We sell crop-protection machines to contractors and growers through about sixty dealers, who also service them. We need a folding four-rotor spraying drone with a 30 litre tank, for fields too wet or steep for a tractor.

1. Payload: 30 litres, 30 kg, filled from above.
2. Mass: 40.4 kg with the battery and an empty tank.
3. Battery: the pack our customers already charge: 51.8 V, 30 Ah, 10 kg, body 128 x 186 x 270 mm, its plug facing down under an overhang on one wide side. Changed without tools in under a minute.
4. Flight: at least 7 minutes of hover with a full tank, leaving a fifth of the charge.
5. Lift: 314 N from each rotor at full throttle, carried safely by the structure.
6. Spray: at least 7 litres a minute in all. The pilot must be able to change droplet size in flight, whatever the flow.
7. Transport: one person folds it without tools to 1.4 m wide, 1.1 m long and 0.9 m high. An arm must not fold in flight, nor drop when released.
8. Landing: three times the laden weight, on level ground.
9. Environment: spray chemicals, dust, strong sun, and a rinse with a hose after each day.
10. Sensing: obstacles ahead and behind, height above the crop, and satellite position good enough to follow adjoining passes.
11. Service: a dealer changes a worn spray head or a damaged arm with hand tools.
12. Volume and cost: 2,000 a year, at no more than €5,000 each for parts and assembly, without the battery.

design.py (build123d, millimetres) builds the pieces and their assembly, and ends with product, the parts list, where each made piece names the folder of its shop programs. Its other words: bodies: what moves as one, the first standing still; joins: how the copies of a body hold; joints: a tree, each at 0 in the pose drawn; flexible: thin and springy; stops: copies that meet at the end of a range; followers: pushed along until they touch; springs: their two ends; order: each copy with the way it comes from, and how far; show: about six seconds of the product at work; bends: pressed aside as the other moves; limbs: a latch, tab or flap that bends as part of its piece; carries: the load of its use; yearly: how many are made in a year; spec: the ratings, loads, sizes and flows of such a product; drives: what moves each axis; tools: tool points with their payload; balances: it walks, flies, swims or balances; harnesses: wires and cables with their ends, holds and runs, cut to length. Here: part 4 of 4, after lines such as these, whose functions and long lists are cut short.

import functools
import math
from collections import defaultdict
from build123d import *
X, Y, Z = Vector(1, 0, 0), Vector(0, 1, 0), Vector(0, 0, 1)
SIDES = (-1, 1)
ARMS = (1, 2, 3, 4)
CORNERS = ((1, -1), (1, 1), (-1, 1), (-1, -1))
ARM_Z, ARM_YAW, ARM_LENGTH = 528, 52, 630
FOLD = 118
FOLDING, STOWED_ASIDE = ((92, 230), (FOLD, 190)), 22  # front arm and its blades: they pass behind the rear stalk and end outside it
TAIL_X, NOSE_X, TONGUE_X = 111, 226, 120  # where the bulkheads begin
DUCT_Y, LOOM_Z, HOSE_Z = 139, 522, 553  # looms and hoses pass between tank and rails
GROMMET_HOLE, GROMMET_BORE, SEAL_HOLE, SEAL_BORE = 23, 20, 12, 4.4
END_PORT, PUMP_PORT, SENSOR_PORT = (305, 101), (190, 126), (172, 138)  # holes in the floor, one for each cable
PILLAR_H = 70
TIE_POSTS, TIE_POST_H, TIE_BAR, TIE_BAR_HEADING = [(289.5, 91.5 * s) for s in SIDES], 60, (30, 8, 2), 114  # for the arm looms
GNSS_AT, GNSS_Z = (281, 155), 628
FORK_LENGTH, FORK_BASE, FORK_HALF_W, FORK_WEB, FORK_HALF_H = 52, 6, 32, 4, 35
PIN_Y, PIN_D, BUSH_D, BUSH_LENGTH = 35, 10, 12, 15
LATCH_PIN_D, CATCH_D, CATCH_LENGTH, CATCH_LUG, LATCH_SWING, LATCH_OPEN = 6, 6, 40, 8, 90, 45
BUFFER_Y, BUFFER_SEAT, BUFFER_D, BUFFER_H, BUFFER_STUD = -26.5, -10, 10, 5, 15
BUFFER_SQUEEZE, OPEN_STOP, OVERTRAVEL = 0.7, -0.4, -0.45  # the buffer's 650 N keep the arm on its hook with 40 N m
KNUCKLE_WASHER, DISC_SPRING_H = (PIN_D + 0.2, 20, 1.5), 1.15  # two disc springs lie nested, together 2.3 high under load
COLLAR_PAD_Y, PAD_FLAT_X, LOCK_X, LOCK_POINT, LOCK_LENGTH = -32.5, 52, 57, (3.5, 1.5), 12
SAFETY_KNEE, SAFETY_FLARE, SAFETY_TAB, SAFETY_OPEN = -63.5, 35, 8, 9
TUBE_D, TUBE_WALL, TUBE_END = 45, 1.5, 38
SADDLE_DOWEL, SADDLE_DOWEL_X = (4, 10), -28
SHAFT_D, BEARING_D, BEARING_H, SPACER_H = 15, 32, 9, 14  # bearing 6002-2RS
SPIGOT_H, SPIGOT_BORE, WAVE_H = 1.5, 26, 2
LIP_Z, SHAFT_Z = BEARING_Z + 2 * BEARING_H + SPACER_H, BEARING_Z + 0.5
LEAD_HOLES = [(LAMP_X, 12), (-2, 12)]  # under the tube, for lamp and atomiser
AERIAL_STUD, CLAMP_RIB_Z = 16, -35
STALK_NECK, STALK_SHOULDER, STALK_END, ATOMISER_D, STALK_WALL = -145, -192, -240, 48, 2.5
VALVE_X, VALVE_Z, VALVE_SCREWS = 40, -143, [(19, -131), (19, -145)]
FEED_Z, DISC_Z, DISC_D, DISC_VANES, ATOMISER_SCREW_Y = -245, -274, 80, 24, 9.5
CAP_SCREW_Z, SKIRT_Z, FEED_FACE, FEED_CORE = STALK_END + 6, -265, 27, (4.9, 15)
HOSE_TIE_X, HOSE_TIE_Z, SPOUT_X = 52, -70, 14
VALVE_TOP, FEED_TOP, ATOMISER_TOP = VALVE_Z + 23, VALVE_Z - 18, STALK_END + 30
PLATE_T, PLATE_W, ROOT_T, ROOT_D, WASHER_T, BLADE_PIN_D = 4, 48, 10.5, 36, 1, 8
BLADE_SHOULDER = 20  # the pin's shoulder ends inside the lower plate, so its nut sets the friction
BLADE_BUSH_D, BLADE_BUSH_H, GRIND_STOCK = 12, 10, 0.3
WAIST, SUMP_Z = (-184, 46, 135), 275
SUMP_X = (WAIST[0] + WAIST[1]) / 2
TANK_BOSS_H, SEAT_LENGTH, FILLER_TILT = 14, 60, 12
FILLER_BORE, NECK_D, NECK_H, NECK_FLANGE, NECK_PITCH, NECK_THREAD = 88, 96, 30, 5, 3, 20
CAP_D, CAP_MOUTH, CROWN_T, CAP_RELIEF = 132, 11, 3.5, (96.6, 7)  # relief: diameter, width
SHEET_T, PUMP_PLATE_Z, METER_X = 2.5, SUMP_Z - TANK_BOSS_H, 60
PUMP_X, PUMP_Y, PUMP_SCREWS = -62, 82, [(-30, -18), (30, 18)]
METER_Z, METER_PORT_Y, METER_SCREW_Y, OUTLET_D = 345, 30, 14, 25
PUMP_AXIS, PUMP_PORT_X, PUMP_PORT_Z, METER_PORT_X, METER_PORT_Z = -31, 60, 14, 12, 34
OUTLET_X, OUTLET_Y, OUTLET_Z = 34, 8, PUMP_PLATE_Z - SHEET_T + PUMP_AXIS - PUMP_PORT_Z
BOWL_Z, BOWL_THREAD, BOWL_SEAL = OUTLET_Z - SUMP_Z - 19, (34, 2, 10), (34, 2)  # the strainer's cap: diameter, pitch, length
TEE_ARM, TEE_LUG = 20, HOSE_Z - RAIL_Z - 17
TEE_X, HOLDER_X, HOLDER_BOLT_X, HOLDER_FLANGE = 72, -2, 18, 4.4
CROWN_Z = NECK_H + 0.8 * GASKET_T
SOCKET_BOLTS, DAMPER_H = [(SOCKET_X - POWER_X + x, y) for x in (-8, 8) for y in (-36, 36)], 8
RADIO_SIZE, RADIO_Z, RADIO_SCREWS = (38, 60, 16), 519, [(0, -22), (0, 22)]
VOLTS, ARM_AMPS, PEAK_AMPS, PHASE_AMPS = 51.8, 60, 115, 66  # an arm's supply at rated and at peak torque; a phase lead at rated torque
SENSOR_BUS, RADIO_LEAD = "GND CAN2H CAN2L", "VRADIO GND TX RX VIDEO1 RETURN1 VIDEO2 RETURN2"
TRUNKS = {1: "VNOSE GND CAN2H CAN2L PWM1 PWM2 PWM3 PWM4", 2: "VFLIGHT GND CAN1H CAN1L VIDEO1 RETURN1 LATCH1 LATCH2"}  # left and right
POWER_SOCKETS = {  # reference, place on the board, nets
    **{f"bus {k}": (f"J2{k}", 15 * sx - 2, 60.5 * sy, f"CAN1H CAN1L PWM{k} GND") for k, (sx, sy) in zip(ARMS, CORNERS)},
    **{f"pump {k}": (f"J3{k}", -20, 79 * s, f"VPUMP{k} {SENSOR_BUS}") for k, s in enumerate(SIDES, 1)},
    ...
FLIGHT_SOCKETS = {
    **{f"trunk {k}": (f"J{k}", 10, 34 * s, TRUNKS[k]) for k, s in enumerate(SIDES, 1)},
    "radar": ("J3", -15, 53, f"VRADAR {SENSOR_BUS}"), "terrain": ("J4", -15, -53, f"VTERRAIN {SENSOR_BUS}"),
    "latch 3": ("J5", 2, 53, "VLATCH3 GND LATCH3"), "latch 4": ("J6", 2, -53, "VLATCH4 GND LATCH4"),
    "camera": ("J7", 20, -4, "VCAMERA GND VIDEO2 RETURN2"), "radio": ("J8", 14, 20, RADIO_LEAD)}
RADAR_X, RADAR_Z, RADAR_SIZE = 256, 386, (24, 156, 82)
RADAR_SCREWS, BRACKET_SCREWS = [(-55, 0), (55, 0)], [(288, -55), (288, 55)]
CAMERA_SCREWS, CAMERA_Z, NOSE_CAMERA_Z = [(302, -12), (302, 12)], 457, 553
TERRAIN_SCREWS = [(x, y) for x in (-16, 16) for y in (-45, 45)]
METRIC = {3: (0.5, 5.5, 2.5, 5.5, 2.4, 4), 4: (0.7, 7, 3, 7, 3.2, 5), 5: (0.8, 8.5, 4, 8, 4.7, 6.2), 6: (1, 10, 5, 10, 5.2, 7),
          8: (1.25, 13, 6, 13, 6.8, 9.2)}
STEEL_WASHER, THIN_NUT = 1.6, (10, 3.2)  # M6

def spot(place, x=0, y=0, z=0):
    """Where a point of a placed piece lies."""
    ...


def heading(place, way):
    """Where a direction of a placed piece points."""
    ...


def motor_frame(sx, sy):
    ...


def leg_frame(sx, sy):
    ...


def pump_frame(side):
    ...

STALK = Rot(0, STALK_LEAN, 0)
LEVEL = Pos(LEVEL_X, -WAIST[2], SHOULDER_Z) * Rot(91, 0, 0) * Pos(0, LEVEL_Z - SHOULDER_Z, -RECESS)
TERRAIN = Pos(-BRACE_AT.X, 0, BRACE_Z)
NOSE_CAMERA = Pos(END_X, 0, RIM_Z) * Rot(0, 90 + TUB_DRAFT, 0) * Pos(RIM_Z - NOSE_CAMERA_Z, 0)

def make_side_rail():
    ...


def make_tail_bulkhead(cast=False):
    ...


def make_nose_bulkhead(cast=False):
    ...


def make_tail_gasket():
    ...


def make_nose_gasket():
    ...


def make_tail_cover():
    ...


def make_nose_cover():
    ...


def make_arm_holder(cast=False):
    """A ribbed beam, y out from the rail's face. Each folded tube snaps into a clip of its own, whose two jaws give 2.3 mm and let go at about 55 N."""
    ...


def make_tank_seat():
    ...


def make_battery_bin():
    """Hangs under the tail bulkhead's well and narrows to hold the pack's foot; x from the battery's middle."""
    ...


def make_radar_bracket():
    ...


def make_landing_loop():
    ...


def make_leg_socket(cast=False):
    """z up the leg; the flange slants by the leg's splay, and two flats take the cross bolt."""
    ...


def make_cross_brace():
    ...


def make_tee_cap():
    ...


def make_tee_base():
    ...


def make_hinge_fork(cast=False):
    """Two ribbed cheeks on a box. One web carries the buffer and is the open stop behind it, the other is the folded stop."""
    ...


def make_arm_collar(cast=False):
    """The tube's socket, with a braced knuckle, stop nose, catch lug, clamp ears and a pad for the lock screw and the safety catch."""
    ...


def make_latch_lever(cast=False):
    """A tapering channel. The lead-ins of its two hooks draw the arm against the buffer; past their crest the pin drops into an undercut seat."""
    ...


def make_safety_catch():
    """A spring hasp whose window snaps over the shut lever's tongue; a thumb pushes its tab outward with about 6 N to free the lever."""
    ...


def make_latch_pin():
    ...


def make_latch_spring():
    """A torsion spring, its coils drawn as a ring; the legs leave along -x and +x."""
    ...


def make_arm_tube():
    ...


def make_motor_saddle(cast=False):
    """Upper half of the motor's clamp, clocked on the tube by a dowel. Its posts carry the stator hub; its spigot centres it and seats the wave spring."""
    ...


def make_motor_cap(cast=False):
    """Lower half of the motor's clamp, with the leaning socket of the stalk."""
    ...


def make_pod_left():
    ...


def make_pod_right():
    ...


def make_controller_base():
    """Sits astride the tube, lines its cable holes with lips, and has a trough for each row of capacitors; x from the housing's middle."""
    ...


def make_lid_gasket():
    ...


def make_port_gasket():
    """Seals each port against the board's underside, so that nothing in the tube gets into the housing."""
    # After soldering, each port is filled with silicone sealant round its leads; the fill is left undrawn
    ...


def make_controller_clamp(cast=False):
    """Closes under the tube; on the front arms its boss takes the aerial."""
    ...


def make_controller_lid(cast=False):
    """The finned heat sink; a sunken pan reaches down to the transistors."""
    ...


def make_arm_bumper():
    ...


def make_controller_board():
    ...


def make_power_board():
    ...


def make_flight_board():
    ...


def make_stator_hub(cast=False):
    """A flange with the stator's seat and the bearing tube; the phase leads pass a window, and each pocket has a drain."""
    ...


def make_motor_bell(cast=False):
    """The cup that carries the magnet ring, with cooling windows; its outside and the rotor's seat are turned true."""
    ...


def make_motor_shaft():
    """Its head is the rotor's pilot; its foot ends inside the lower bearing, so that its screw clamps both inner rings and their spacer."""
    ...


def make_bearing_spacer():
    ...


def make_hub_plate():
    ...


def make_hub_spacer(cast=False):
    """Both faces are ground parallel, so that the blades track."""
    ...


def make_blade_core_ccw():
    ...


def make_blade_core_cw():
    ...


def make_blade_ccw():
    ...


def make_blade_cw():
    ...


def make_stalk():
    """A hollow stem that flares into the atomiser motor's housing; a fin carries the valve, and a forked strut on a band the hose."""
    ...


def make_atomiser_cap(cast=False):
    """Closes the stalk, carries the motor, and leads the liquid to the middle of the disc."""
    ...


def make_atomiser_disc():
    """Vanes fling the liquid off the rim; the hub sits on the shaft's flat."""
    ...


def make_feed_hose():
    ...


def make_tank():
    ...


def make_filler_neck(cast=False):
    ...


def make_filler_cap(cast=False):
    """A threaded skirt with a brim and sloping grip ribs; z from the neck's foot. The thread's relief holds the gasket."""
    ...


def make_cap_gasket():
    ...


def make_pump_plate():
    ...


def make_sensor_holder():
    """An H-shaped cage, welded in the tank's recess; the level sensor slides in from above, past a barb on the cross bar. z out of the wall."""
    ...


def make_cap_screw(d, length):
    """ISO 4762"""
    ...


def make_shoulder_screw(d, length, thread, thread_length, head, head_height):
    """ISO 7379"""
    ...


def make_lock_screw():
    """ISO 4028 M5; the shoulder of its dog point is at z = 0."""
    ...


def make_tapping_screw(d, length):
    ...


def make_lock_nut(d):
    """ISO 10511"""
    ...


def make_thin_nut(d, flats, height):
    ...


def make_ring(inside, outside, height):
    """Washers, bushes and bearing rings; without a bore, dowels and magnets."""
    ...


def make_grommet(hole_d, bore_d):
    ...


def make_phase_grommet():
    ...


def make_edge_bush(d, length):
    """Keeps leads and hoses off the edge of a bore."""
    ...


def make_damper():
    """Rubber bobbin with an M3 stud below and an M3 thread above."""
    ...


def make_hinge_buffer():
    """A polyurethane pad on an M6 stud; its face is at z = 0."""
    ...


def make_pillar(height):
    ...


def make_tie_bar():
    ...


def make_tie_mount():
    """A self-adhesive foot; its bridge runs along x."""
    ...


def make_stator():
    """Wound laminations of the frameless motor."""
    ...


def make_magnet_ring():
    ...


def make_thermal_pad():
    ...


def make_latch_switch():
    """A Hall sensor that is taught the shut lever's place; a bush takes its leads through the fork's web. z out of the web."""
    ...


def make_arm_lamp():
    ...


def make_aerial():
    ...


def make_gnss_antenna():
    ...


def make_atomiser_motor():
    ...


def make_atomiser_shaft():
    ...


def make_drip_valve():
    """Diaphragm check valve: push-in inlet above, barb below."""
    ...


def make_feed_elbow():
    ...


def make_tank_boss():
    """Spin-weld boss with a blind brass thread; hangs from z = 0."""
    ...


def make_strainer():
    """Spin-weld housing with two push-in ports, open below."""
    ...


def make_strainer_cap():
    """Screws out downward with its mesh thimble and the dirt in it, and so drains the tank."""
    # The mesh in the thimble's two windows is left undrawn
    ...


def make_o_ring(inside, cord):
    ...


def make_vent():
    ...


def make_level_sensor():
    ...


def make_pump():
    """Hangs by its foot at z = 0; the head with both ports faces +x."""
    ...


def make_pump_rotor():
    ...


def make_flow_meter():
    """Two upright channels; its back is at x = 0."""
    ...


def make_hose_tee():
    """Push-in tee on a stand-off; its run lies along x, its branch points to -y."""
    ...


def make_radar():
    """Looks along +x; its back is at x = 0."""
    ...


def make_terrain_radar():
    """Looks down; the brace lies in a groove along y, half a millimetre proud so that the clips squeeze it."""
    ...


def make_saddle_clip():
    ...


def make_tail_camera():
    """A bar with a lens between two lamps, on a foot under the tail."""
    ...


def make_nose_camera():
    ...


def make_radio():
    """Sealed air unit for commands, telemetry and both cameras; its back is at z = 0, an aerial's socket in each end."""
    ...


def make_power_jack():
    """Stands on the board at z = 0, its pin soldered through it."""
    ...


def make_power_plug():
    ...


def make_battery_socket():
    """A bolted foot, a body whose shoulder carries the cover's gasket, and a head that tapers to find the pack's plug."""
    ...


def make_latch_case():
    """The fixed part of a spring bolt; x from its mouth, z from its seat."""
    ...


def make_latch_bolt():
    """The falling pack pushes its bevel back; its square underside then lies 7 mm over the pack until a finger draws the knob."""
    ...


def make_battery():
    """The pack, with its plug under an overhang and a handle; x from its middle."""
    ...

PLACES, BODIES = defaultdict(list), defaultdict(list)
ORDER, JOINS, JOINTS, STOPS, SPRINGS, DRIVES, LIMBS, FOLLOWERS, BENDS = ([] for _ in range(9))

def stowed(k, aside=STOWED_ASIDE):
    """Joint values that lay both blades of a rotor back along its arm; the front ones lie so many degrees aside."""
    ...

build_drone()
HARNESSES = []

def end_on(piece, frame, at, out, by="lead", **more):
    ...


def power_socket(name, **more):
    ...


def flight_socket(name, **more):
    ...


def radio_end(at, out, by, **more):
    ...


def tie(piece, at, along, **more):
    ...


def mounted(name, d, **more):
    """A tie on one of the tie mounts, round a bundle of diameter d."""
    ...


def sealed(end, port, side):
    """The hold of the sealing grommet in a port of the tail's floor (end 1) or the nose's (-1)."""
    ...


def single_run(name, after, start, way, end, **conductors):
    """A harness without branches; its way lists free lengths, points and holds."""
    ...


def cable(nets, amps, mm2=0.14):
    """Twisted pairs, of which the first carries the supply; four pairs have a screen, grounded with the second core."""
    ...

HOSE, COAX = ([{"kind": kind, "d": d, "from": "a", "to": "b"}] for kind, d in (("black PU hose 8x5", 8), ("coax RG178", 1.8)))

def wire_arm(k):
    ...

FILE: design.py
def wire_body():
    world, board = Location(), "Flight board-1"
    for k, s in enumerate(SIDES, 1):
        single_run(f"Trunk {k}", board, power_socket(f"trunk {k}", fitted_in_place=True),
                   [140, (268, 92 * s, 546), (240, 110 * s, 518), mounted(("trunk, tail", s), 5.4), 180, (TAIL_X, (DUCT_Y + 1) * s, LOOM_Z + 6.5),
                    tie(f"Side rail-{k}", (30, 157 * s, 530), -X), 345, (-110, 152 * s, 530), (-NOSE_X, (DUCT_Y - 1) * s, LOOM_Z + 6.5), (-250, 120 * s, 540),
                    mounted(("trunk, nose", s), 5.4), 94, (-256, 46 * s, 556)], flight_socket(f"trunk {k}", fitted_in_place=True),
                   cables=cable(TRUNKS[k], 1.4 if s < 0 else 0.25))
        single_run(f"GNSS lead {k}", board, end_on(f"GNSS antenna-{k}", world, (GNSS_AT[0], s * GNSS_AT[1], GNSS_Z - 10), -Z, "JST GH 4", row=X),
                   [235, (300, 130 * s, 588), (325, 60 * s, 590), (333, 30 * s, 565)], power_socket(f"GNSS {k}"),
                   cables=cable(POWER_SOCKETS[f"GNSS {k}"][-1], 0.1))
    for sx, name, socket in ((1, "Radar-1", power_socket), (-1, "Radar-2", flight_socket)):
        single_run(f"{name} lead", board, end_on(name, world, (sx * (RADAR_X + 12), 60, RADAR_Z + RADAR_SIZE[2] / 2), Z),
                   [95, sealed(sx, END_PORT, 1), 105, (sx * END_PORT[0], 82 + 4 * sx, 544)], socket("radar", fitted_in_place=True),
                   cables=cable(f"VRADAR {SENSOR_BUS}", 0.35))
    single_run("Tail camera lead", board, end_on("Tail camera-1", world, (322, -66, CAMERA_Z), -Y),
               [62, sealed(1, END_PORT, -1), 105, (END_PORT[0], -86, 544)], power_socket("camera", fitted_in_place=True),
               cables=cable(POWER_SOCKETS["camera"][-1], 0.7))
    single_run("Nose camera lead", board, end_on("Nose camera-1", Rot(0, 0, 180) * NOSE_CAMERA, (0, 0, -14), -Z), [85], flight_socket("camera"),
               cables=cable(FLIGHT_SOCKETS["camera"][-1], 0.1))
    single_run("Radio lead", board, radio_end((RADIO_SIZE[0] / 2, -20, 8), X, "lead"), [115, (-305, 20, 570)], flight_socket("radio"),
               cables=cable(RADIO_LEAD, 0.7))
    leg = leg_frame(-1, -1)
    single_run("Terrain radar lead", board, end_on("Terrain radar-1", TERRAIN, (0, -62.3, -11), -Y),
               [95, tie("Cross brace-1", spot(TERRAIN, 9.5, -150), -Y), 110, tie("Landing loop-1", spot(leg, -15, 0, -215), heading(leg, Z)), 107,
                tie("Landing loop-1", spot(leg, -15, 0, -110), heading(leg, Z)), 150, sealed(-1, END_PORT, -1), 100, (-END_PORT[0], -78, 546)],
               flight_socket("terrain", fitted_in_place=True), cables=cable(FLIGHT_SOCKETS["terrain"][-1], 0.2))


def wire_tank():
    world = Location()
    into_tail = lambda lead, port, s, inside: [mounted((lead, s), SEAL_BORE), 88, sealed(1, port, s), inside, (port[0] + 25, port[1] * s, 518),
                                               (262, (port[1] - 14) * s, 520)]
    for k, s in enumerate(SIDES, 1):
        pump, frame = f"Pump-{k}", pump_frame(s)
        inlet, outlet = (end_on(pump, frame, (PUMP_PORT_X, 0, PUMP_AXIS + z * PUMP_PORT_Z), X, "fitting") for z in SIDES)
        below, above = (end_on("Flow meter-1", world, (METER_X + METER_PORT_X, s * METER_PORT_Y, METER_Z + z * METER_PORT_Z), Z * z, "fitting") for z in SIDES)
        single_run(f"Suction hose {k}", "@pumps", end_on("Strainer-1", world, (SUMP_X + OUTLET_X, s * OUTLET_Y, OUTLET_Z), X, "fitting"),
                   [160, (40, 45 * s, OUTLET_Z)], inlet, cables=HOSE)
        single_run(f"Pressure hose {k}", "@pumps", outlet, [135], below, cables=HOSE)
        single_run(f"Riser hose {k}", "@tank", above, [225, (TEE_X, 50 * s, 505)],
                   end_on(f"Hose tee-{k}", world, (TEE_X, s * (DUCT_Y - TEE_ARM), HOSE_Z), Y * -s, "fitting"), cables=HOSE)
        single_run(f"Pump lead {k}", "@tank", end_on(pump, frame, (30, 29 * s, PUMP_AXIS), Y * s),
                   [325, (10, 135 * s, 245), (130, 110 * s, 320), *into_tail("pump", PUMP_PORT, s, 150), (274, 94 * s, 540)],
                   power_socket(f"pump {k}", fitted_in_place=True),
                   cables=cable(POWER_SOCKETS[f"pump {k}"][-1], 1.2, 0.25))
    single_run("Flow meter lead", "@tank", end_on("Flow meter-1", world, (METER_X + METER_PORT_X, 42, METER_Z), Y),
               [165, (85, 85, 348), (125, 112, 370), *into_tail("sensor", SENSOR_PORT, 1, 185), (294, 104, 536)],
               power_socket("flow meter", fitted_in_place=True),
               cables=cable(POWER_SOCKETS["flow meter"][-1], 0.1))
    single_run("Level lead", "@tank", end_on("Level sensor-1", LEVEL, (0, -20, 2.2), -Y),
               [285, (-15, -126, 284), (80, -116, 315), *into_tail("sensor", SENSOR_PORT, -1, 185), (294, -104, 536)],
               power_socket("level", fitted_in_place=True),
               cables=cable(POWER_SOCKETS["level"][-1], 0.03))


for arm_number in ARMS:
    wire_arm(arm_number)
wire_body()
wire_tank()


def placed(name, piece):
    return [place * piece for place in PLACES[name]]


if __name__ == "__main__":
    assembly = Compound(children=[
        *placed("Tail bulkhead", make_tail_bulkhead()),  # Tail bulkhead
        *placed("Side rail", make_side_rail()),  # Side rail
        *placed("Nose bulkhead", make_nose_bulkhead()),  # Nose bulkhead
        *placed("Screw M6x45", make_cap_screw(6, 45)),  # Screw M6x45
        *placed("Lock nut M6", make_lock_nut(6)),  # Lock nut M6
        *placed("Arm holder", make_arm_holder()),  # Arm holder
        *placed("Holder washer", make_ring(5.3, 15, 1)),  # Holder washer
        *placed("Screw M5x45", make_cap_screw(5, 45)),  # Screw M5x45
        *placed("Lock nut M5", make_lock_nut(5)),  # Lock nut M5
        *placed("Hose tee", make_hose_tee()),  # Hose tee
        *placed("Screw M4x55", make_cap_screw(4, 55)),  # Screw M4x55
        *placed("Lock nut M4", make_lock_nut(4)),  # Lock nut M4
        *placed("Grommet", make_grommet(GROMMET_HOLE, GROMMET_BORE)),  # Grommet
        *placed("Cable seal", make_grommet(SEAL_HOLE, SEAL_BORE)),  # Cable seal
        *placed("Hinge fork", make_hinge_fork()),  # Hinge fork
        *placed("Screw M6x20", make_cap_screw(6, 20)),  # Screw M6x20
        *placed("Latch switch", make_latch_switch()),  # Latch switch
        *placed("Hinge buffer", make_hinge_buffer()),  # Hinge buffer
        *placed("Thin nut M6", make_thin_nut(6, *THIN_NUT)),  # Thin nut M6
        *placed("Landing loop", make_landing_loop()),  # Landing loop
        *placed("Leg socket", make_leg_socket()),  # Leg socket
        *placed("Screw M5x40", make_cap_screw(5, 40)),  # Screw M5x40
        *placed("Screw M5x16", make_cap_screw(5, 16)),  # Screw M5x16
        *placed("Tee cap", make_tee_cap()),  # Tee cap
        *placed("Tee base", make_tee_base()),  # Tee base
        *placed("Cross brace", make_cross_brace()),  # Cross brace
        *placed("Tapping screw 3.5x16", make_tapping_screw(3.5, 16)),  # Tapping screw 3.5x16
        *placed("Terrain radar", make_terrain_radar()),  # Terrain radar
        *placed("Saddle clip", make_saddle_clip()),  # Saddle clip
        *placed("Screw M4x10", make_cap_screw(4, 10)),  # Screw M4x10
        *placed("Battery bin", make_battery_bin()),  # Battery bin
        *placed("Screw M5x12", make_cap_screw(5, 12)),  # Screw M5x12
        *placed("Tie mount", make_tie_mount()),  # Tie mount
        *placed("Tail camera", make_tail_camera()),  # Tail camera
        *placed("Radar bracket", make_radar_bracket()),  # Radar bracket
        *placed("Radar", make_radar()),  # Radar
        *placed("Nose camera", make_nose_camera()),  # Nose camera
        *placed("Thin nut M16", make_thin_nut(16, 19, 4)),  # Thin nut M16
        *placed("Radio", make_radio()),  # Radio
        *placed("Power board", make_power_board()),  # Power board
        *placed("Battery socket", make_battery_socket()),  # Battery socket
        *placed("Power jack", make_power_jack()),  # Power jack
        *placed("Power plug", make_power_plug()),  # Power plug
        *placed("Screw M3x8", make_cap_screw(3, 8)),  # Screw M3x8
        *placed("Screw M4x14", make_cap_screw(4, 14)),  # Screw M4x14
        *placed("Tie post", make_pillar(TIE_POST_H)),  # Tie post
        *placed("Tie bar", make_tie_bar()),  # Tie bar
        *placed("Damper", make_damper()),  # Damper
        *placed("Flight board", make_flight_board()),  # Flight board
        *placed("Screw M3x6", make_cap_screw(3, 6)),  # Screw M3x6
        *placed("Arm collar", make_arm_collar()),  # Arm collar
        *placed("Hinge bush", make_ring(PIN_D + 0.03, BUSH_D + 0.04, BUSH_LENGTH)),  # Hinge bush
        *placed("Catch pin", make_ring(0, CATCH_D, CATCH_LENGTH)),  # Catch pin
        *placed("Arm tube", make_arm_tube()),  # Arm tube
        *placed("Lock screw", make_lock_screw()),  # Lock screw
        *placed("Safety catch", make_safety_catch()),  # Safety catch
        *placed("Screw M4x6", make_cap_screw(4, 6)),  # Screw M4x6
        *placed("Tube bush", make_edge_bush(TUBE_D - 2 * TUBE_WALL, 6)),  # Tube bush
        *placed("Lead bush", make_edge_bush(LEAD_HOLES[0][1], 3)),  # Lead bush
        *placed("Motor saddle", make_motor_saddle()),  # Motor saddle
        *placed("Saddle dowel", make_ring(0, *SADDLE_DOWEL)),  # Saddle dowel
        *placed("Wave spring", make_ring(SPIGOT_BORE, BEARING_D - 0.4, WAVE_H)),  # Wave spring
        *placed("Stator hub", make_stator_hub()),  # Stator hub
        *placed("Bearing outer ring", make_ring(20.5, BEARING_D, BEARING_H)),  # Bearing outer ring
        *placed("Bearing inner ring", make_ring(SHAFT_D, 20.4, BEARING_H)),  # Bearing inner ring
        *placed("Bearing spacer", make_bearing_spacer()),  # Bearing spacer
        *placed("Phase grommet", make_phase_grommet()),  # Phase grommet
        *placed("Stator", make_stator()),  # Stator
        *placed("Motor bell", make_motor_bell()),  # Motor bell
        *placed("Magnet ring", make_magnet_ring()),  # Magnet ring
        *placed("Motor shaft", make_motor_shaft()),  # Motor shaft
        *placed("Shaft washer", make_ring(6.4, 18, STEEL_WASHER)),  # Shaft washer
        *placed("Screw M6x12", make_cap_screw(6, 12)),  # Screw M6x12
        *placed("Motor cap", make_motor_cap()),  # Motor cap
        *placed("Screw M5x70", make_cap_screw(5, 70)),  # Screw M5x70
        *placed("Atomiser cap", make_atomiser_cap()),  # Atomiser cap
        *placed("Atomiser motor", make_atomiser_motor()),  # Atomiser motor
        *placed("Atomiser shaft", make_atomiser_shaft()),  # Atomiser shaft
        *placed("Feed elbow", make_feed_elbow()),  # Feed elbow
        *placed("Atomiser disc", make_atomiser_disc()),  # Atomiser disc
        *placed("Stalk", make_stalk()),  # Stalk
        *placed("Drip valve", make_drip_valve()),  # Drip valve
        *placed("Feed hose", make_feed_hose()),  # Feed hose
        *placed("Tapping screw 2.9x9.5", make_tapping_screw(2.9, 9.5)),  # Tapping screw 2.9x9.5
        *placed("Screw M4x40", make_cap_screw(4, 40)),  # Screw M4x40
        *placed("Controller base", make_controller_base()),  # Controller base
        *placed("Port gasket", make_port_gasket()),  # Port gasket
        *placed("Lid gasket", make_lid_gasket()),  # Lid gasket
        *placed("Controller board", make_controller_board()),  # Controller board
        *placed("Controller lid", make_controller_lid()),  # Controller lid
        *placed("Thermal pad", make_thermal_pad()),  # Thermal pad
        *placed("Controller clamp", make_controller_clamp()),  # Controller clamp
        *placed("Screw M4x65", make_cap_screw(4, 65)),  # Screw M4x65
        *placed("Pod right", make_pod_right()),  # Pod right
        *placed("Rear lamp", make_arm_lamp()),  # Rear lamp
        *placed("Front lamp", make_arm_lamp()),  # Front lamp
        *placed("Pod left", make_pod_left()),  # Pod left
        *placed("Tapping screw 3.5x13", make_tapping_screw(3.5, 13)),  # Tapping screw 3.5x13
        *placed("Knuckle washer", make_ring(*KNUCKLE_WASHER)),  # Knuckle washer
        *placed("Disc spring", make_ring(*KNUCKLE_WASHER[:2], DISC_SPRING_H)),  # Disc spring
        *placed("Hinge pin", make_shoulder_screw(PIN_D, 2 * FORK_HALF_H, 8, 13, 16, 7)),  # Hinge pin
        *placed("Lock nut M8", make_lock_nut(8)),  # Lock nut M8
        *placed("Latch lever", make_latch_lever()),  # Latch lever
        *placed("Latch magnet", make_ring(0, 6, 3)),  # Latch magnet
        *placed("Latch spring", make_latch_spring()),  # Latch spring
        *placed("Spring pin", make_ring(0, 4, 55)),  # Spring pin
        *placed("Latch pin", make_latch_pin()),  # Latch pin
        *placed("Pin clip", make_ring(5, 11, 0.7)),  # Pin clip
        *placed("Aerial", make_aerial()),  # Aerial
        *placed("Arm bumper", make_arm_bumper()),  # Arm bumper
        *placed("Tank", make_tank()),  # Tank
        *placed("Tank boss", make_tank_boss()),  # Tank boss
        *placed("Strainer", make_strainer()),  # Strainer
        *placed("Filler neck", make_filler_neck()),  # Filler neck
        *placed("Level sensor", make_level_sensor()),  # Level sensor
        *placed("Sensor holder", make_sensor_holder()),  # Sensor holder
        *placed("Pump plate", make_pump_plate()),  # Pump plate
        *placed("Pump", make_pump()),  # Pump
        *placed("Pump rotor", make_pump_rotor()),  # Pump rotor
        *placed("Flow meter", make_flow_meter()),  # Flow meter
        *placed("Tank seat", make_tank_seat()),  # Tank seat
        *placed("Tank washer", make_ring(6.4, 18, STEEL_WASHER)),  # Tank washer
        *placed("Screw M6x80", make_cap_screw(6, 80)),  # Screw M6x80
        *placed("Strainer cap", make_strainer_cap()),  # Strainer cap
        *placed("Strainer seal", make_o_ring(*BOWL_SEAL)),  # Strainer seal
        *placed("Filler cap", make_filler_cap()),  # Filler cap
        *placed("Cap gasket", make_cap_gasket()),  # Cap gasket
        *placed("Vent", make_vent()),  # Vent
        *placed("Cover pillar", make_pillar(PILLAR_H)),  # Cover pillar
        *placed("Tail gasket", make_tail_gasket()),  # Tail gasket
        *placed("Nose gasket", make_nose_gasket()),  # Nose gasket
        *placed("Tail cover", make_tail_cover()),  # Tail cover
        *placed("GNSS antenna", make_gnss_antenna()),  # GNSS antenna
        *placed("Thin nut M10", make_thin_nut(10, 13, 3)),  # Thin nut M10
        *placed("Latch case", make_latch_case()),  # Latch case
        *placed("Latch bolt", make_latch_bolt()),  # Latch bolt
        *placed("Nose cover", make_nose_cover()),  # Nose cover
        *placed("Battery", make_battery()),  # Battery
        *placed("Hub plate", make_hub_plate()),  # Hub plate
        *placed("Hub spacer", make_hub_spacer()),  # Hub spacer
        *placed("Friction washer", make_ring(BLADE_PIN_D + 0.2, 34, WASHER_T)),  # Friction washer
        *placed("Blade CCW", make_blade_ccw()),  # Blade CCW
        *placed("Blade core CCW", make_blade_core_ccw()),  # Blade core CCW
        *placed("Blade bush", make_ring(BLADE_PIN_D + 0.03, BLADE_BUSH_D + 0.06, BLADE_BUSH_H)),  # Blade bush
        *placed("Blade pin", make_shoulder_screw(BLADE_PIN_D, BLADE_SHOULDER, 6, 11, 13, 5.5)),  # Blade pin
        *placed("Washer M6", make_ring(6.4, 12, STEEL_WASHER)),  # Washer M6
        *placed("Screw M5x30", make_cap_screw(5, 30)),  # Screw M5x30
        *placed("Blade CW", make_blade_cw()),  # Blade CW
        *placed("Blade core CW", make_blade_core_cw()),  # Blade core CW
    ])


def made(material, finish, *names, **more):
    return {name: {"folder": name.lower().replace(" ", "_"), "material": material, "finish": finish, **more} for name in names}


def bought(what, finish, grams, *threads, **more):
    return {"bought": what, "finish": finish, "grams": grams, **({"threads": list(threads)} if threads else {}), **more}


def thread(d, at, along, length, male=False, pitch=None):
    return {"male": male, "d": d, "pitch": pitch or METRIC[d][0], "from": Vector(at), "to": Vector(at) + along * length}


def each(joint, value):
    return {f"{joint} {k}": value for k in ARMS}


def rotors(aside):
    """Four turns, ending where the blades will lie."""
    return {f"rotor {k}": 1440 + stowed(k, aside)[f"rotor {k}"] for k in ARMS}


BLACK, PAINTED, ANODISED, WHITE = "#17181a plastic", "#1b1c1f paint", "#202226 anodised aluminium", "#dfe4e2 plastic"
SPRAYING = {**{f"disc {k}": 3600 for k in ARMS}, "pump 1": 1800, "pump 2": 1800}
BLADES = {name: angle for k in ARMS for name, angle in stowed(k).items() if name.startswith("blade")}
FLOWS = [{"of": "water", "bar": 0.05, "in": (SUMP_X, 20, SUMP_Z + 15), "out": (SUMP_X + OUTLET_X - 2, OUTLET_Y, OUTLET_Z), "bore": 5},
         {"of": "water", "bar": 1, "in": spot(motor_frame(*CORNERS[0]) * STALK, VALVE_X, 0, VALVE_TOP - 2),
          "out": spot(motor_frame(*CORNERS[0]) * STALK, SPOUT_X, 0, FEED_Z - 4), "bore": 3}]

product = {
    "name": "Folding four-rotor spraying drone, 30 litres",
    "yearly": 2000,
    "pieces": {
        **made("aluminium A380", PAINTED, "Tail bulkhead", "Nose bulkhead", "Hinge fork", "Arm collar", "Latch lever", "Leg socket", "Motor saddle",
               "Motor cap", "Stator hub", "Motor bell", "Hub spacer", "Controller lid"),
        **made("aluminium 6063-T6", ANODISED, "Side rail", "Cross brace"),
        **made("aluminium 6061-T6", ANODISED, "Landing loop", "Hub plate"),
        **made("aluminium 6061-T6", "aluminium", "Bearing spacer"),
        **made("aluminium 7075-T6", ANODISED, "Arm tube"),
        **made("aluminium 5052-H32", ANODISED, "Radar bracket", "Pump plate"),
        **made("stainless steel 303", "stainless steel", "Motor shaft"),
        **made("stainless steel 304", "stainless steel", "Latch pin"),
        **made("stainless spring steel 301", "stainless steel", "Latch spring", "Safety catch", flexible=True),
        **made("PA6-GF30", BLACK, "Blade CW", "Blade CCW", "Blade core CW", "Blade core CCW", "Tee cap", "Tee base", "Tank seat", "Controller base",
               "Controller clamp", "Stalk", "Arm holder"),
        **made("PBT-GF30", BLACK, "Atomiser cap"),
        **made("PA6-GF30", "#2a2d2c plastic", "Battery bin"),
        **made("ASA", "#2c3331 plastic", "Tail cover"),
        **made("ASA", "#55595a plastic", "Nose cover"),
        **made("ASA", "#474b48 plastic", "Pod left", "Pod right"),
        **made("acetal (POM)", BLACK, "Atomiser disc"),
        **made("HDPE", WHITE, "Tank"),
        **made("HDPE", WHITE, "Filler neck", threads=[thread(NECK_D, (0, 0, NECK_H), -Z, NECK_THREAD, True, NECK_PITCH)]),
        **made("HDPE", "#3a3d3e plastic", "Sensor holder"),
        **made("HDPE", BLACK, "Filler cap", threads=[thread(NECK_D, (0, 0, CAP_MOUTH), Z, CROWN_Z - CAP_RELIEF[1] - CAP_MOUTH, False, NECK_PITCH)]),
        **made("rubber EPDM", "black rubber", "Cap gasket", "Arm bumper"),
        **made("foam", "black rubber", "Tail gasket", "Nose gasket", "Lid gasket", "Port gasket"),
        **made("silicone", "white rubber", "Feed hose"),
        **made("FR4", "green plastic", "Power board", "Flight board", "Controller board"),
        **{name: {"bought": "ISO4762 " + name.split()[-1], "finish": "stainless steel"} for name in PLACES if name.startswith("Screw")},
        **{name: {"bought": "ISO10511 " + name.split()[-1], "finish": "stainless steel"} for name in PLACES if name.startswith("Lock nut")},
        **{name: {"bought": "TAPPING " + name.split()[-1], "finish": "stainless steel"} for name in PLACES if name.startswith("Tapping")},
        "Thin nut M10": bought("panel nut M10x1", "stainless steel", 2, thread(10, (0, 0, 0), Z, 3, pitch=1)),
        "Thin nut M16": bought("panel nut M16x1", "stainless steel", 4, thread(16, (0, 0, 0), Z, 4, pitch=1)),
        "Hinge pin": bought("ISO 7379 shoulder screw 10x70 M8, A2", "stainless steel", 58, thread(8, (0, 0, -70), -Z, 13, True)),
        "Blade pin": bought("ISO 7379 shoulder screw 8x20 M6, class 12.9, zinc flake", "zinc steel", 15, thread(6, (0, 0, -BLADE_SHOULDER), -Z, 11, True)),
        "Hinge bush": bought("wrapped bronze plain bush 10x12x15, PTFE-lined, 140 MPa", "bronze", 4, material="phosphor bronze"),
        "Blade bush": bought("bronze plain bush 8x12x10", "bronze", 5, material="phosphor bronze"),
        "Knuckle washer": bought("fibre friction washer 10.2x20x1.5", "#4a3b2c plastic", 0.5, material="phenolic laminate"),
        "Disc spring": bought("disc spring DIN 2093 A20, 1.55 free, 1500 N at 1.2, stainless", "stainless steel", 2),
        "Wave spring": bought("wave spring for a 32 bearing, 3.8 free, 90 N at 2, stainless", "stainless steel", 1),
        "Hinge buffer": bought("polyurethane stop buffer 10x5, 90 Shore A, on an M6 stud", "black rubber", 4,
                               thread(6, (0, 0, -BUFFER_H), -Z, BUFFER_STUD, True), material="TPU"),
        "Thin nut M6": {"bought": "ISO4035 M6", "finish": "stainless steel"},
        "Lock screw": bought("ISO 4028 dog-point set screw M5x12, A2", "stainless steel", 1.3, thread(5, (0, 0, 0), Z, LOCK_LENGTH - LOCK_POINT[1], True)),
        "Saddle dowel": {"bought": "ISO2338 4x10", "finish": "stainless steel"},
        "Friction washer": bought("nylon thrust washer 8.2x34x1", "white plastic", 1, material="PA6"),
        **dict.fromkeys(("Shaft washer", "Tank washer"), bought("ISO 7093 large washer M6, A2", "stainless steel", 3)),
        "Holder washer": bought("ISO 7093 large washer M5, A2", "stainless steel", 1.2),
        "Washer M6": {"bought": "ISO7089 M6", "finish": "stainless steel"},
        "Catch pin": {"bought": "ISO2338 6x40", "finish": "stainless steel"},
        "Spring pin": {"bought": "ISO2338 4x55", "finish": "stainless steel"},
        "Pin clip": {"bought": "DIN6799 5", "finish": "stainless steel", "flexible": True},
        "Latch magnet": {"bought": "MAGNET 6x3"},
        "Bearing outer ring": {"bought": "BEARING 6002"},
        "Bearing inner ring": {"bought": "BEARING 6002"},
        "Grommet": bought("rubber grommet, 20 bore for a 23 hole", "black rubber", 2, material="rubber EPDM"),
        "Cable seal": bought("IP67 sealing grommet for a 4.4 cable in a 12 hole", "black rubber", 1, material="rubber EPDM"),
        "Phase grommet": bought("oval rubber grommet for a 10x25 slot", "black rubber", 1, material="rubber EPDM"),
        "Tube bush": bought("nylon end bush for a 42 bore", BLACK, 1.5, material="PA6"),
        "Lead bush": bought("nylon cable bush for a 12 hole", BLACK, 0.3, material="PA6"),
        "Damper": bought("rubber bobbin mount 8x8 M3", "black rubber", 2, thread(3, (0, 0, 0), -Z, 6, True), thread(3, (0, 0, DAMPER_H), -Z, 6)),
        "Cover pillar": bought("hexagon spacer M4x70, male and female, aluminium", "aluminium", 8, thread(4, (0, 0, 0), -Z, 8, True),
                               thread(4, (0, 0, PILLAR_H), -Z, 10)),
        "Tie post": bought("hexagon spacer M4x60, male and female, aluminium", "aluminium", 7, thread(4, (0, 0, 0), -Z, 8, True),
                           thread(4, (0, 0, TIE_POST_H), -Z, 10)),
        "Tie bar": bought("screw-down cable tie bar 30x8", BLACK, 1, material="PA6"),
        "Tie mount": bought("self-adhesive cable tie mount 16x16", BLACK, 1, material="PA6"),
        "Saddle clip": bought("pipe saddle clip 14 mm", "stainless steel", 7),
        "Thermal pad": bought("thermal gap pad 1.5 mm, self-adhesive", "grey rubber", 3, material="silicone"),
        "Stator": bought("frameless outrunner motor 120x20, 36N42P, 70 rpm/V, 72 milliohm, 52 V 3100 W", "copper", 970),
        "Magnet ring": bought("frameless outrunner motor 120x20, 36N42P, 70 rpm/V, 72 milliohm, 52 V 3100 W", "steel", 308),
        "Atomiser motor": bought("sealed brushless motor 28x30 with driver and socket, 52 V 110 W", BLACK, 62,
                                 *[thread(3, (0, s * ATOMISER_SCREW_Y, STALK_END), Z, 7) for s in SIDES]),

        "Atomiser shaft": bought("sealed brushless motor 28x30 with driver and socket, 52 V 110 W", "stainless steel", 8,
                                 thread(3, (0, 0, DISC_Z + 3), Z, 7)),
        "Drip valve": bought("anti-drip diaphragm check valve, 8 mm push-in to barb", BLACK, 26, *[thread(3, (x, 1.5, z), Y, 7) for x, z in VALVE_SCREWS],
                             material="PP"),
        "Feed elbow": bought("swivel elbow M6 to 8 mm barb", BLACK, 6, thread(6, (FEED_FACE, 0, FEED_Z), -X, 5, True), material="acetal (POM)"),
        "Hose tee": bought("push-in tee 8 mm with mounting lugs", BLACK, 16, material="PBT-GF30"),
        "Pump": bought("diaphragm pump 4 L/min with brushless motor and driver, 52 V 60 W", "#55595a plastic", 430,
                       *[thread(4, (*p, 0), -Z, 9) for p in PUMP_SCREWS]),
        "Pump rotor": bought("diaphragm pump 4 L/min with brushless motor and driver, 52 V 60 W", "steel", 110),
        "Flow meter": bought("two-channel flow meter 0.2-6 L/min, 12 V 1 W", "#1d4a44 plastic", 140,
                             *[thread(4, (0, s * METER_SCREW_Y, 0), X, 9) for s in SIDES]),
        "Strainer": bought("spin-weld strainer housing with two 8 mm push-in ports", "#8b8f8e plastic", 48,
                           thread(BOWL_THREAD[0], (0, 0, BOWL_Z), Z, BOWL_THREAD[2] + 2, False, BOWL_THREAD[1]), material="HDPE"),
        "Strainer cap": bought("screw cap with 50-mesh strainer thimble", "#8b8f8e plastic", 26,
                               thread(BOWL_THREAD[0], (0, 0, BOWL_Z), Z, BOWL_THREAD[2], True, BOWL_THREAD[1]), material="PP"),
        "Strainer seal": {"bought": "ORING 34x2", "material": "rubber EPDM"},
        "Tank boss": bought("spin-weld boss with blind M6 insert", BLACK, 6, thread(6, (0, 0, -TANK_BOSS_H), Z, TANK_BOSS_H - 2), material="HDPE"),
        "Vent": bought("umbrella vent valve for a 12 hole", "black rubber", 2, material="rubber EPDM"),
        "Level sensor": bought("capacitive through-wall level sensor, CAN, 12 V 0.3 W", WHITE, 14),
        "Latch switch": bought("potted linear Hall sensor, open-collector PWM, 12 V 0.1 W", BLACK, 3),
        "Rear lamp": bought("sealed green LED marker lamp, 12 V 1 W", "#35d05a plastic", 9),
        "Front lamp": bought("sealed red LED marker lamp, 12 V 1 W", "#c8322a plastic", 9),
        "Aerial": bought("2.4 GHz stud-mount dipole aerial with coaxial lead", BLACK, 14, thread(8, (0, 0, 0), Z, AERIAL_STUD, True)),
        "GNSS antenna": bought("helical RTK GNSS antenna with CAN receiver, 12 V 1 W", BLACK, 28, thread(10, (0, 0, 0), -Z, 10, True, 1)),
        "Radar": bought("77 GHz obstacle radar, CAN, IP67, 12 V 4 W", "#3a3d3b plastic", 290, *[thread(4, (0, y, z), X, 9) for y, z in RADAR_SCREWS]),
        "Terrain radar": bought("24 GHz radar altimeter, CAN, IP67, 12 V 2 W", "#3a3d3b plastic", 130, *[thread(4, (*p, 0), -Z, 10) for p in TERRAIN_SCREWS]),
        "Tail camera": bought("FPV camera with two lamps, IP67, 12 V 8 W", BLACK, 150),
        "Nose camera": bought("panel-mount FPV camera M16, IP67, 12 V 1 W", BLACK, 24, thread(16, (0, 0, 0), -Z, 14, True, 1)),
        "Battery socket": bought("sealed blind-mate battery connector with floating sprung contacts and CAN pins, 60 V 300 A, 500 A for 30 s", BLACK, 190),
        "Power jack": bought("sealed single-pole 7 mm power connector with locking sleeve, 60 V 120 A", "gold", 5),
        "Power plug": bought("sealed single-pole 7 mm power connector with locking sleeve, 60 V 120 A", BLACK, 7),
        "Latch case": bought("spring bolt latch, 9 mm travel, 10 N return spring, holds 600 N", BLACK, 20),
        "Latch bolt": bought("spring bolt latch, 9 mm travel, 10 N return spring, holds 600 N", "stainless steel", 18),
        "Radio": bought("2.4 GHz air unit for commands, telemetry and two cameras, IP67, 12 V 8 W", ANODISED, 70,
                        *[thread(3, (*p, 0), Z, 7) for p in RADIO_SCREWS]),
        "Battery": bought("lithium battery pack 14S 51.8 V 30 Ah with BMS protection, CAN, thermistor, fuse, pre-charge and main switch", "#45494a plastic",
                          10000),
    },
    "bodies": BODIES,
    "joins": JOINS,
    "joints": JOINTS,
    "stops": STOPS,
    "springs": SPRINGS,
    "limbs": LIMBS,
    "followers": FOLLOWERS,
    "bends": BENDS,
    "drives": DRIVES,
    "balances": True,
    "tools": [{"on": "Tank-1", "at": [SUMP_X, 0, ARM_Z], "payload_kg": 30}],
    "carries": [{"on": ["Tank-1"], "newtons": 300}],
    "harnesses": HARNESSES,
    "order": ORDER,
    "show": [
        {"move": {**rotors(FOLDING[0][1]), **SPRAYING}, "seconds": 3.5, "steady": True},
        {"move": {**BLADES, **each("safety", SAFETY_OPEN), **each("arm", OVERTRAVEL)}, "seconds": 0.8},
        {"move": each("latch", LATCH_OPEN), "seconds": 0.5},
        *[{"move": {"arm 3": fold, "arm 4": fold, **rotors(aside)}, "seconds": 0.7} for fold, aside in FOLDING],
        {"move": {"arm 1": FOLD, "arm 2": FOLD}, "seconds": 1.2},
        {"move": rotors(STOWED_ASIDE), "seconds": 0.8},
    ],
    "spec": {"grams": 40400, "volts": VOLTS, "flows": FLOWS,
             "loads": [{"on": f"Stator hub-{k}", "newtons": 314, "way": Z, "at": spot(motor_frame(*CORNERS[k - 1]), z=LIP_Z)} for k in (1, 3)]},
}
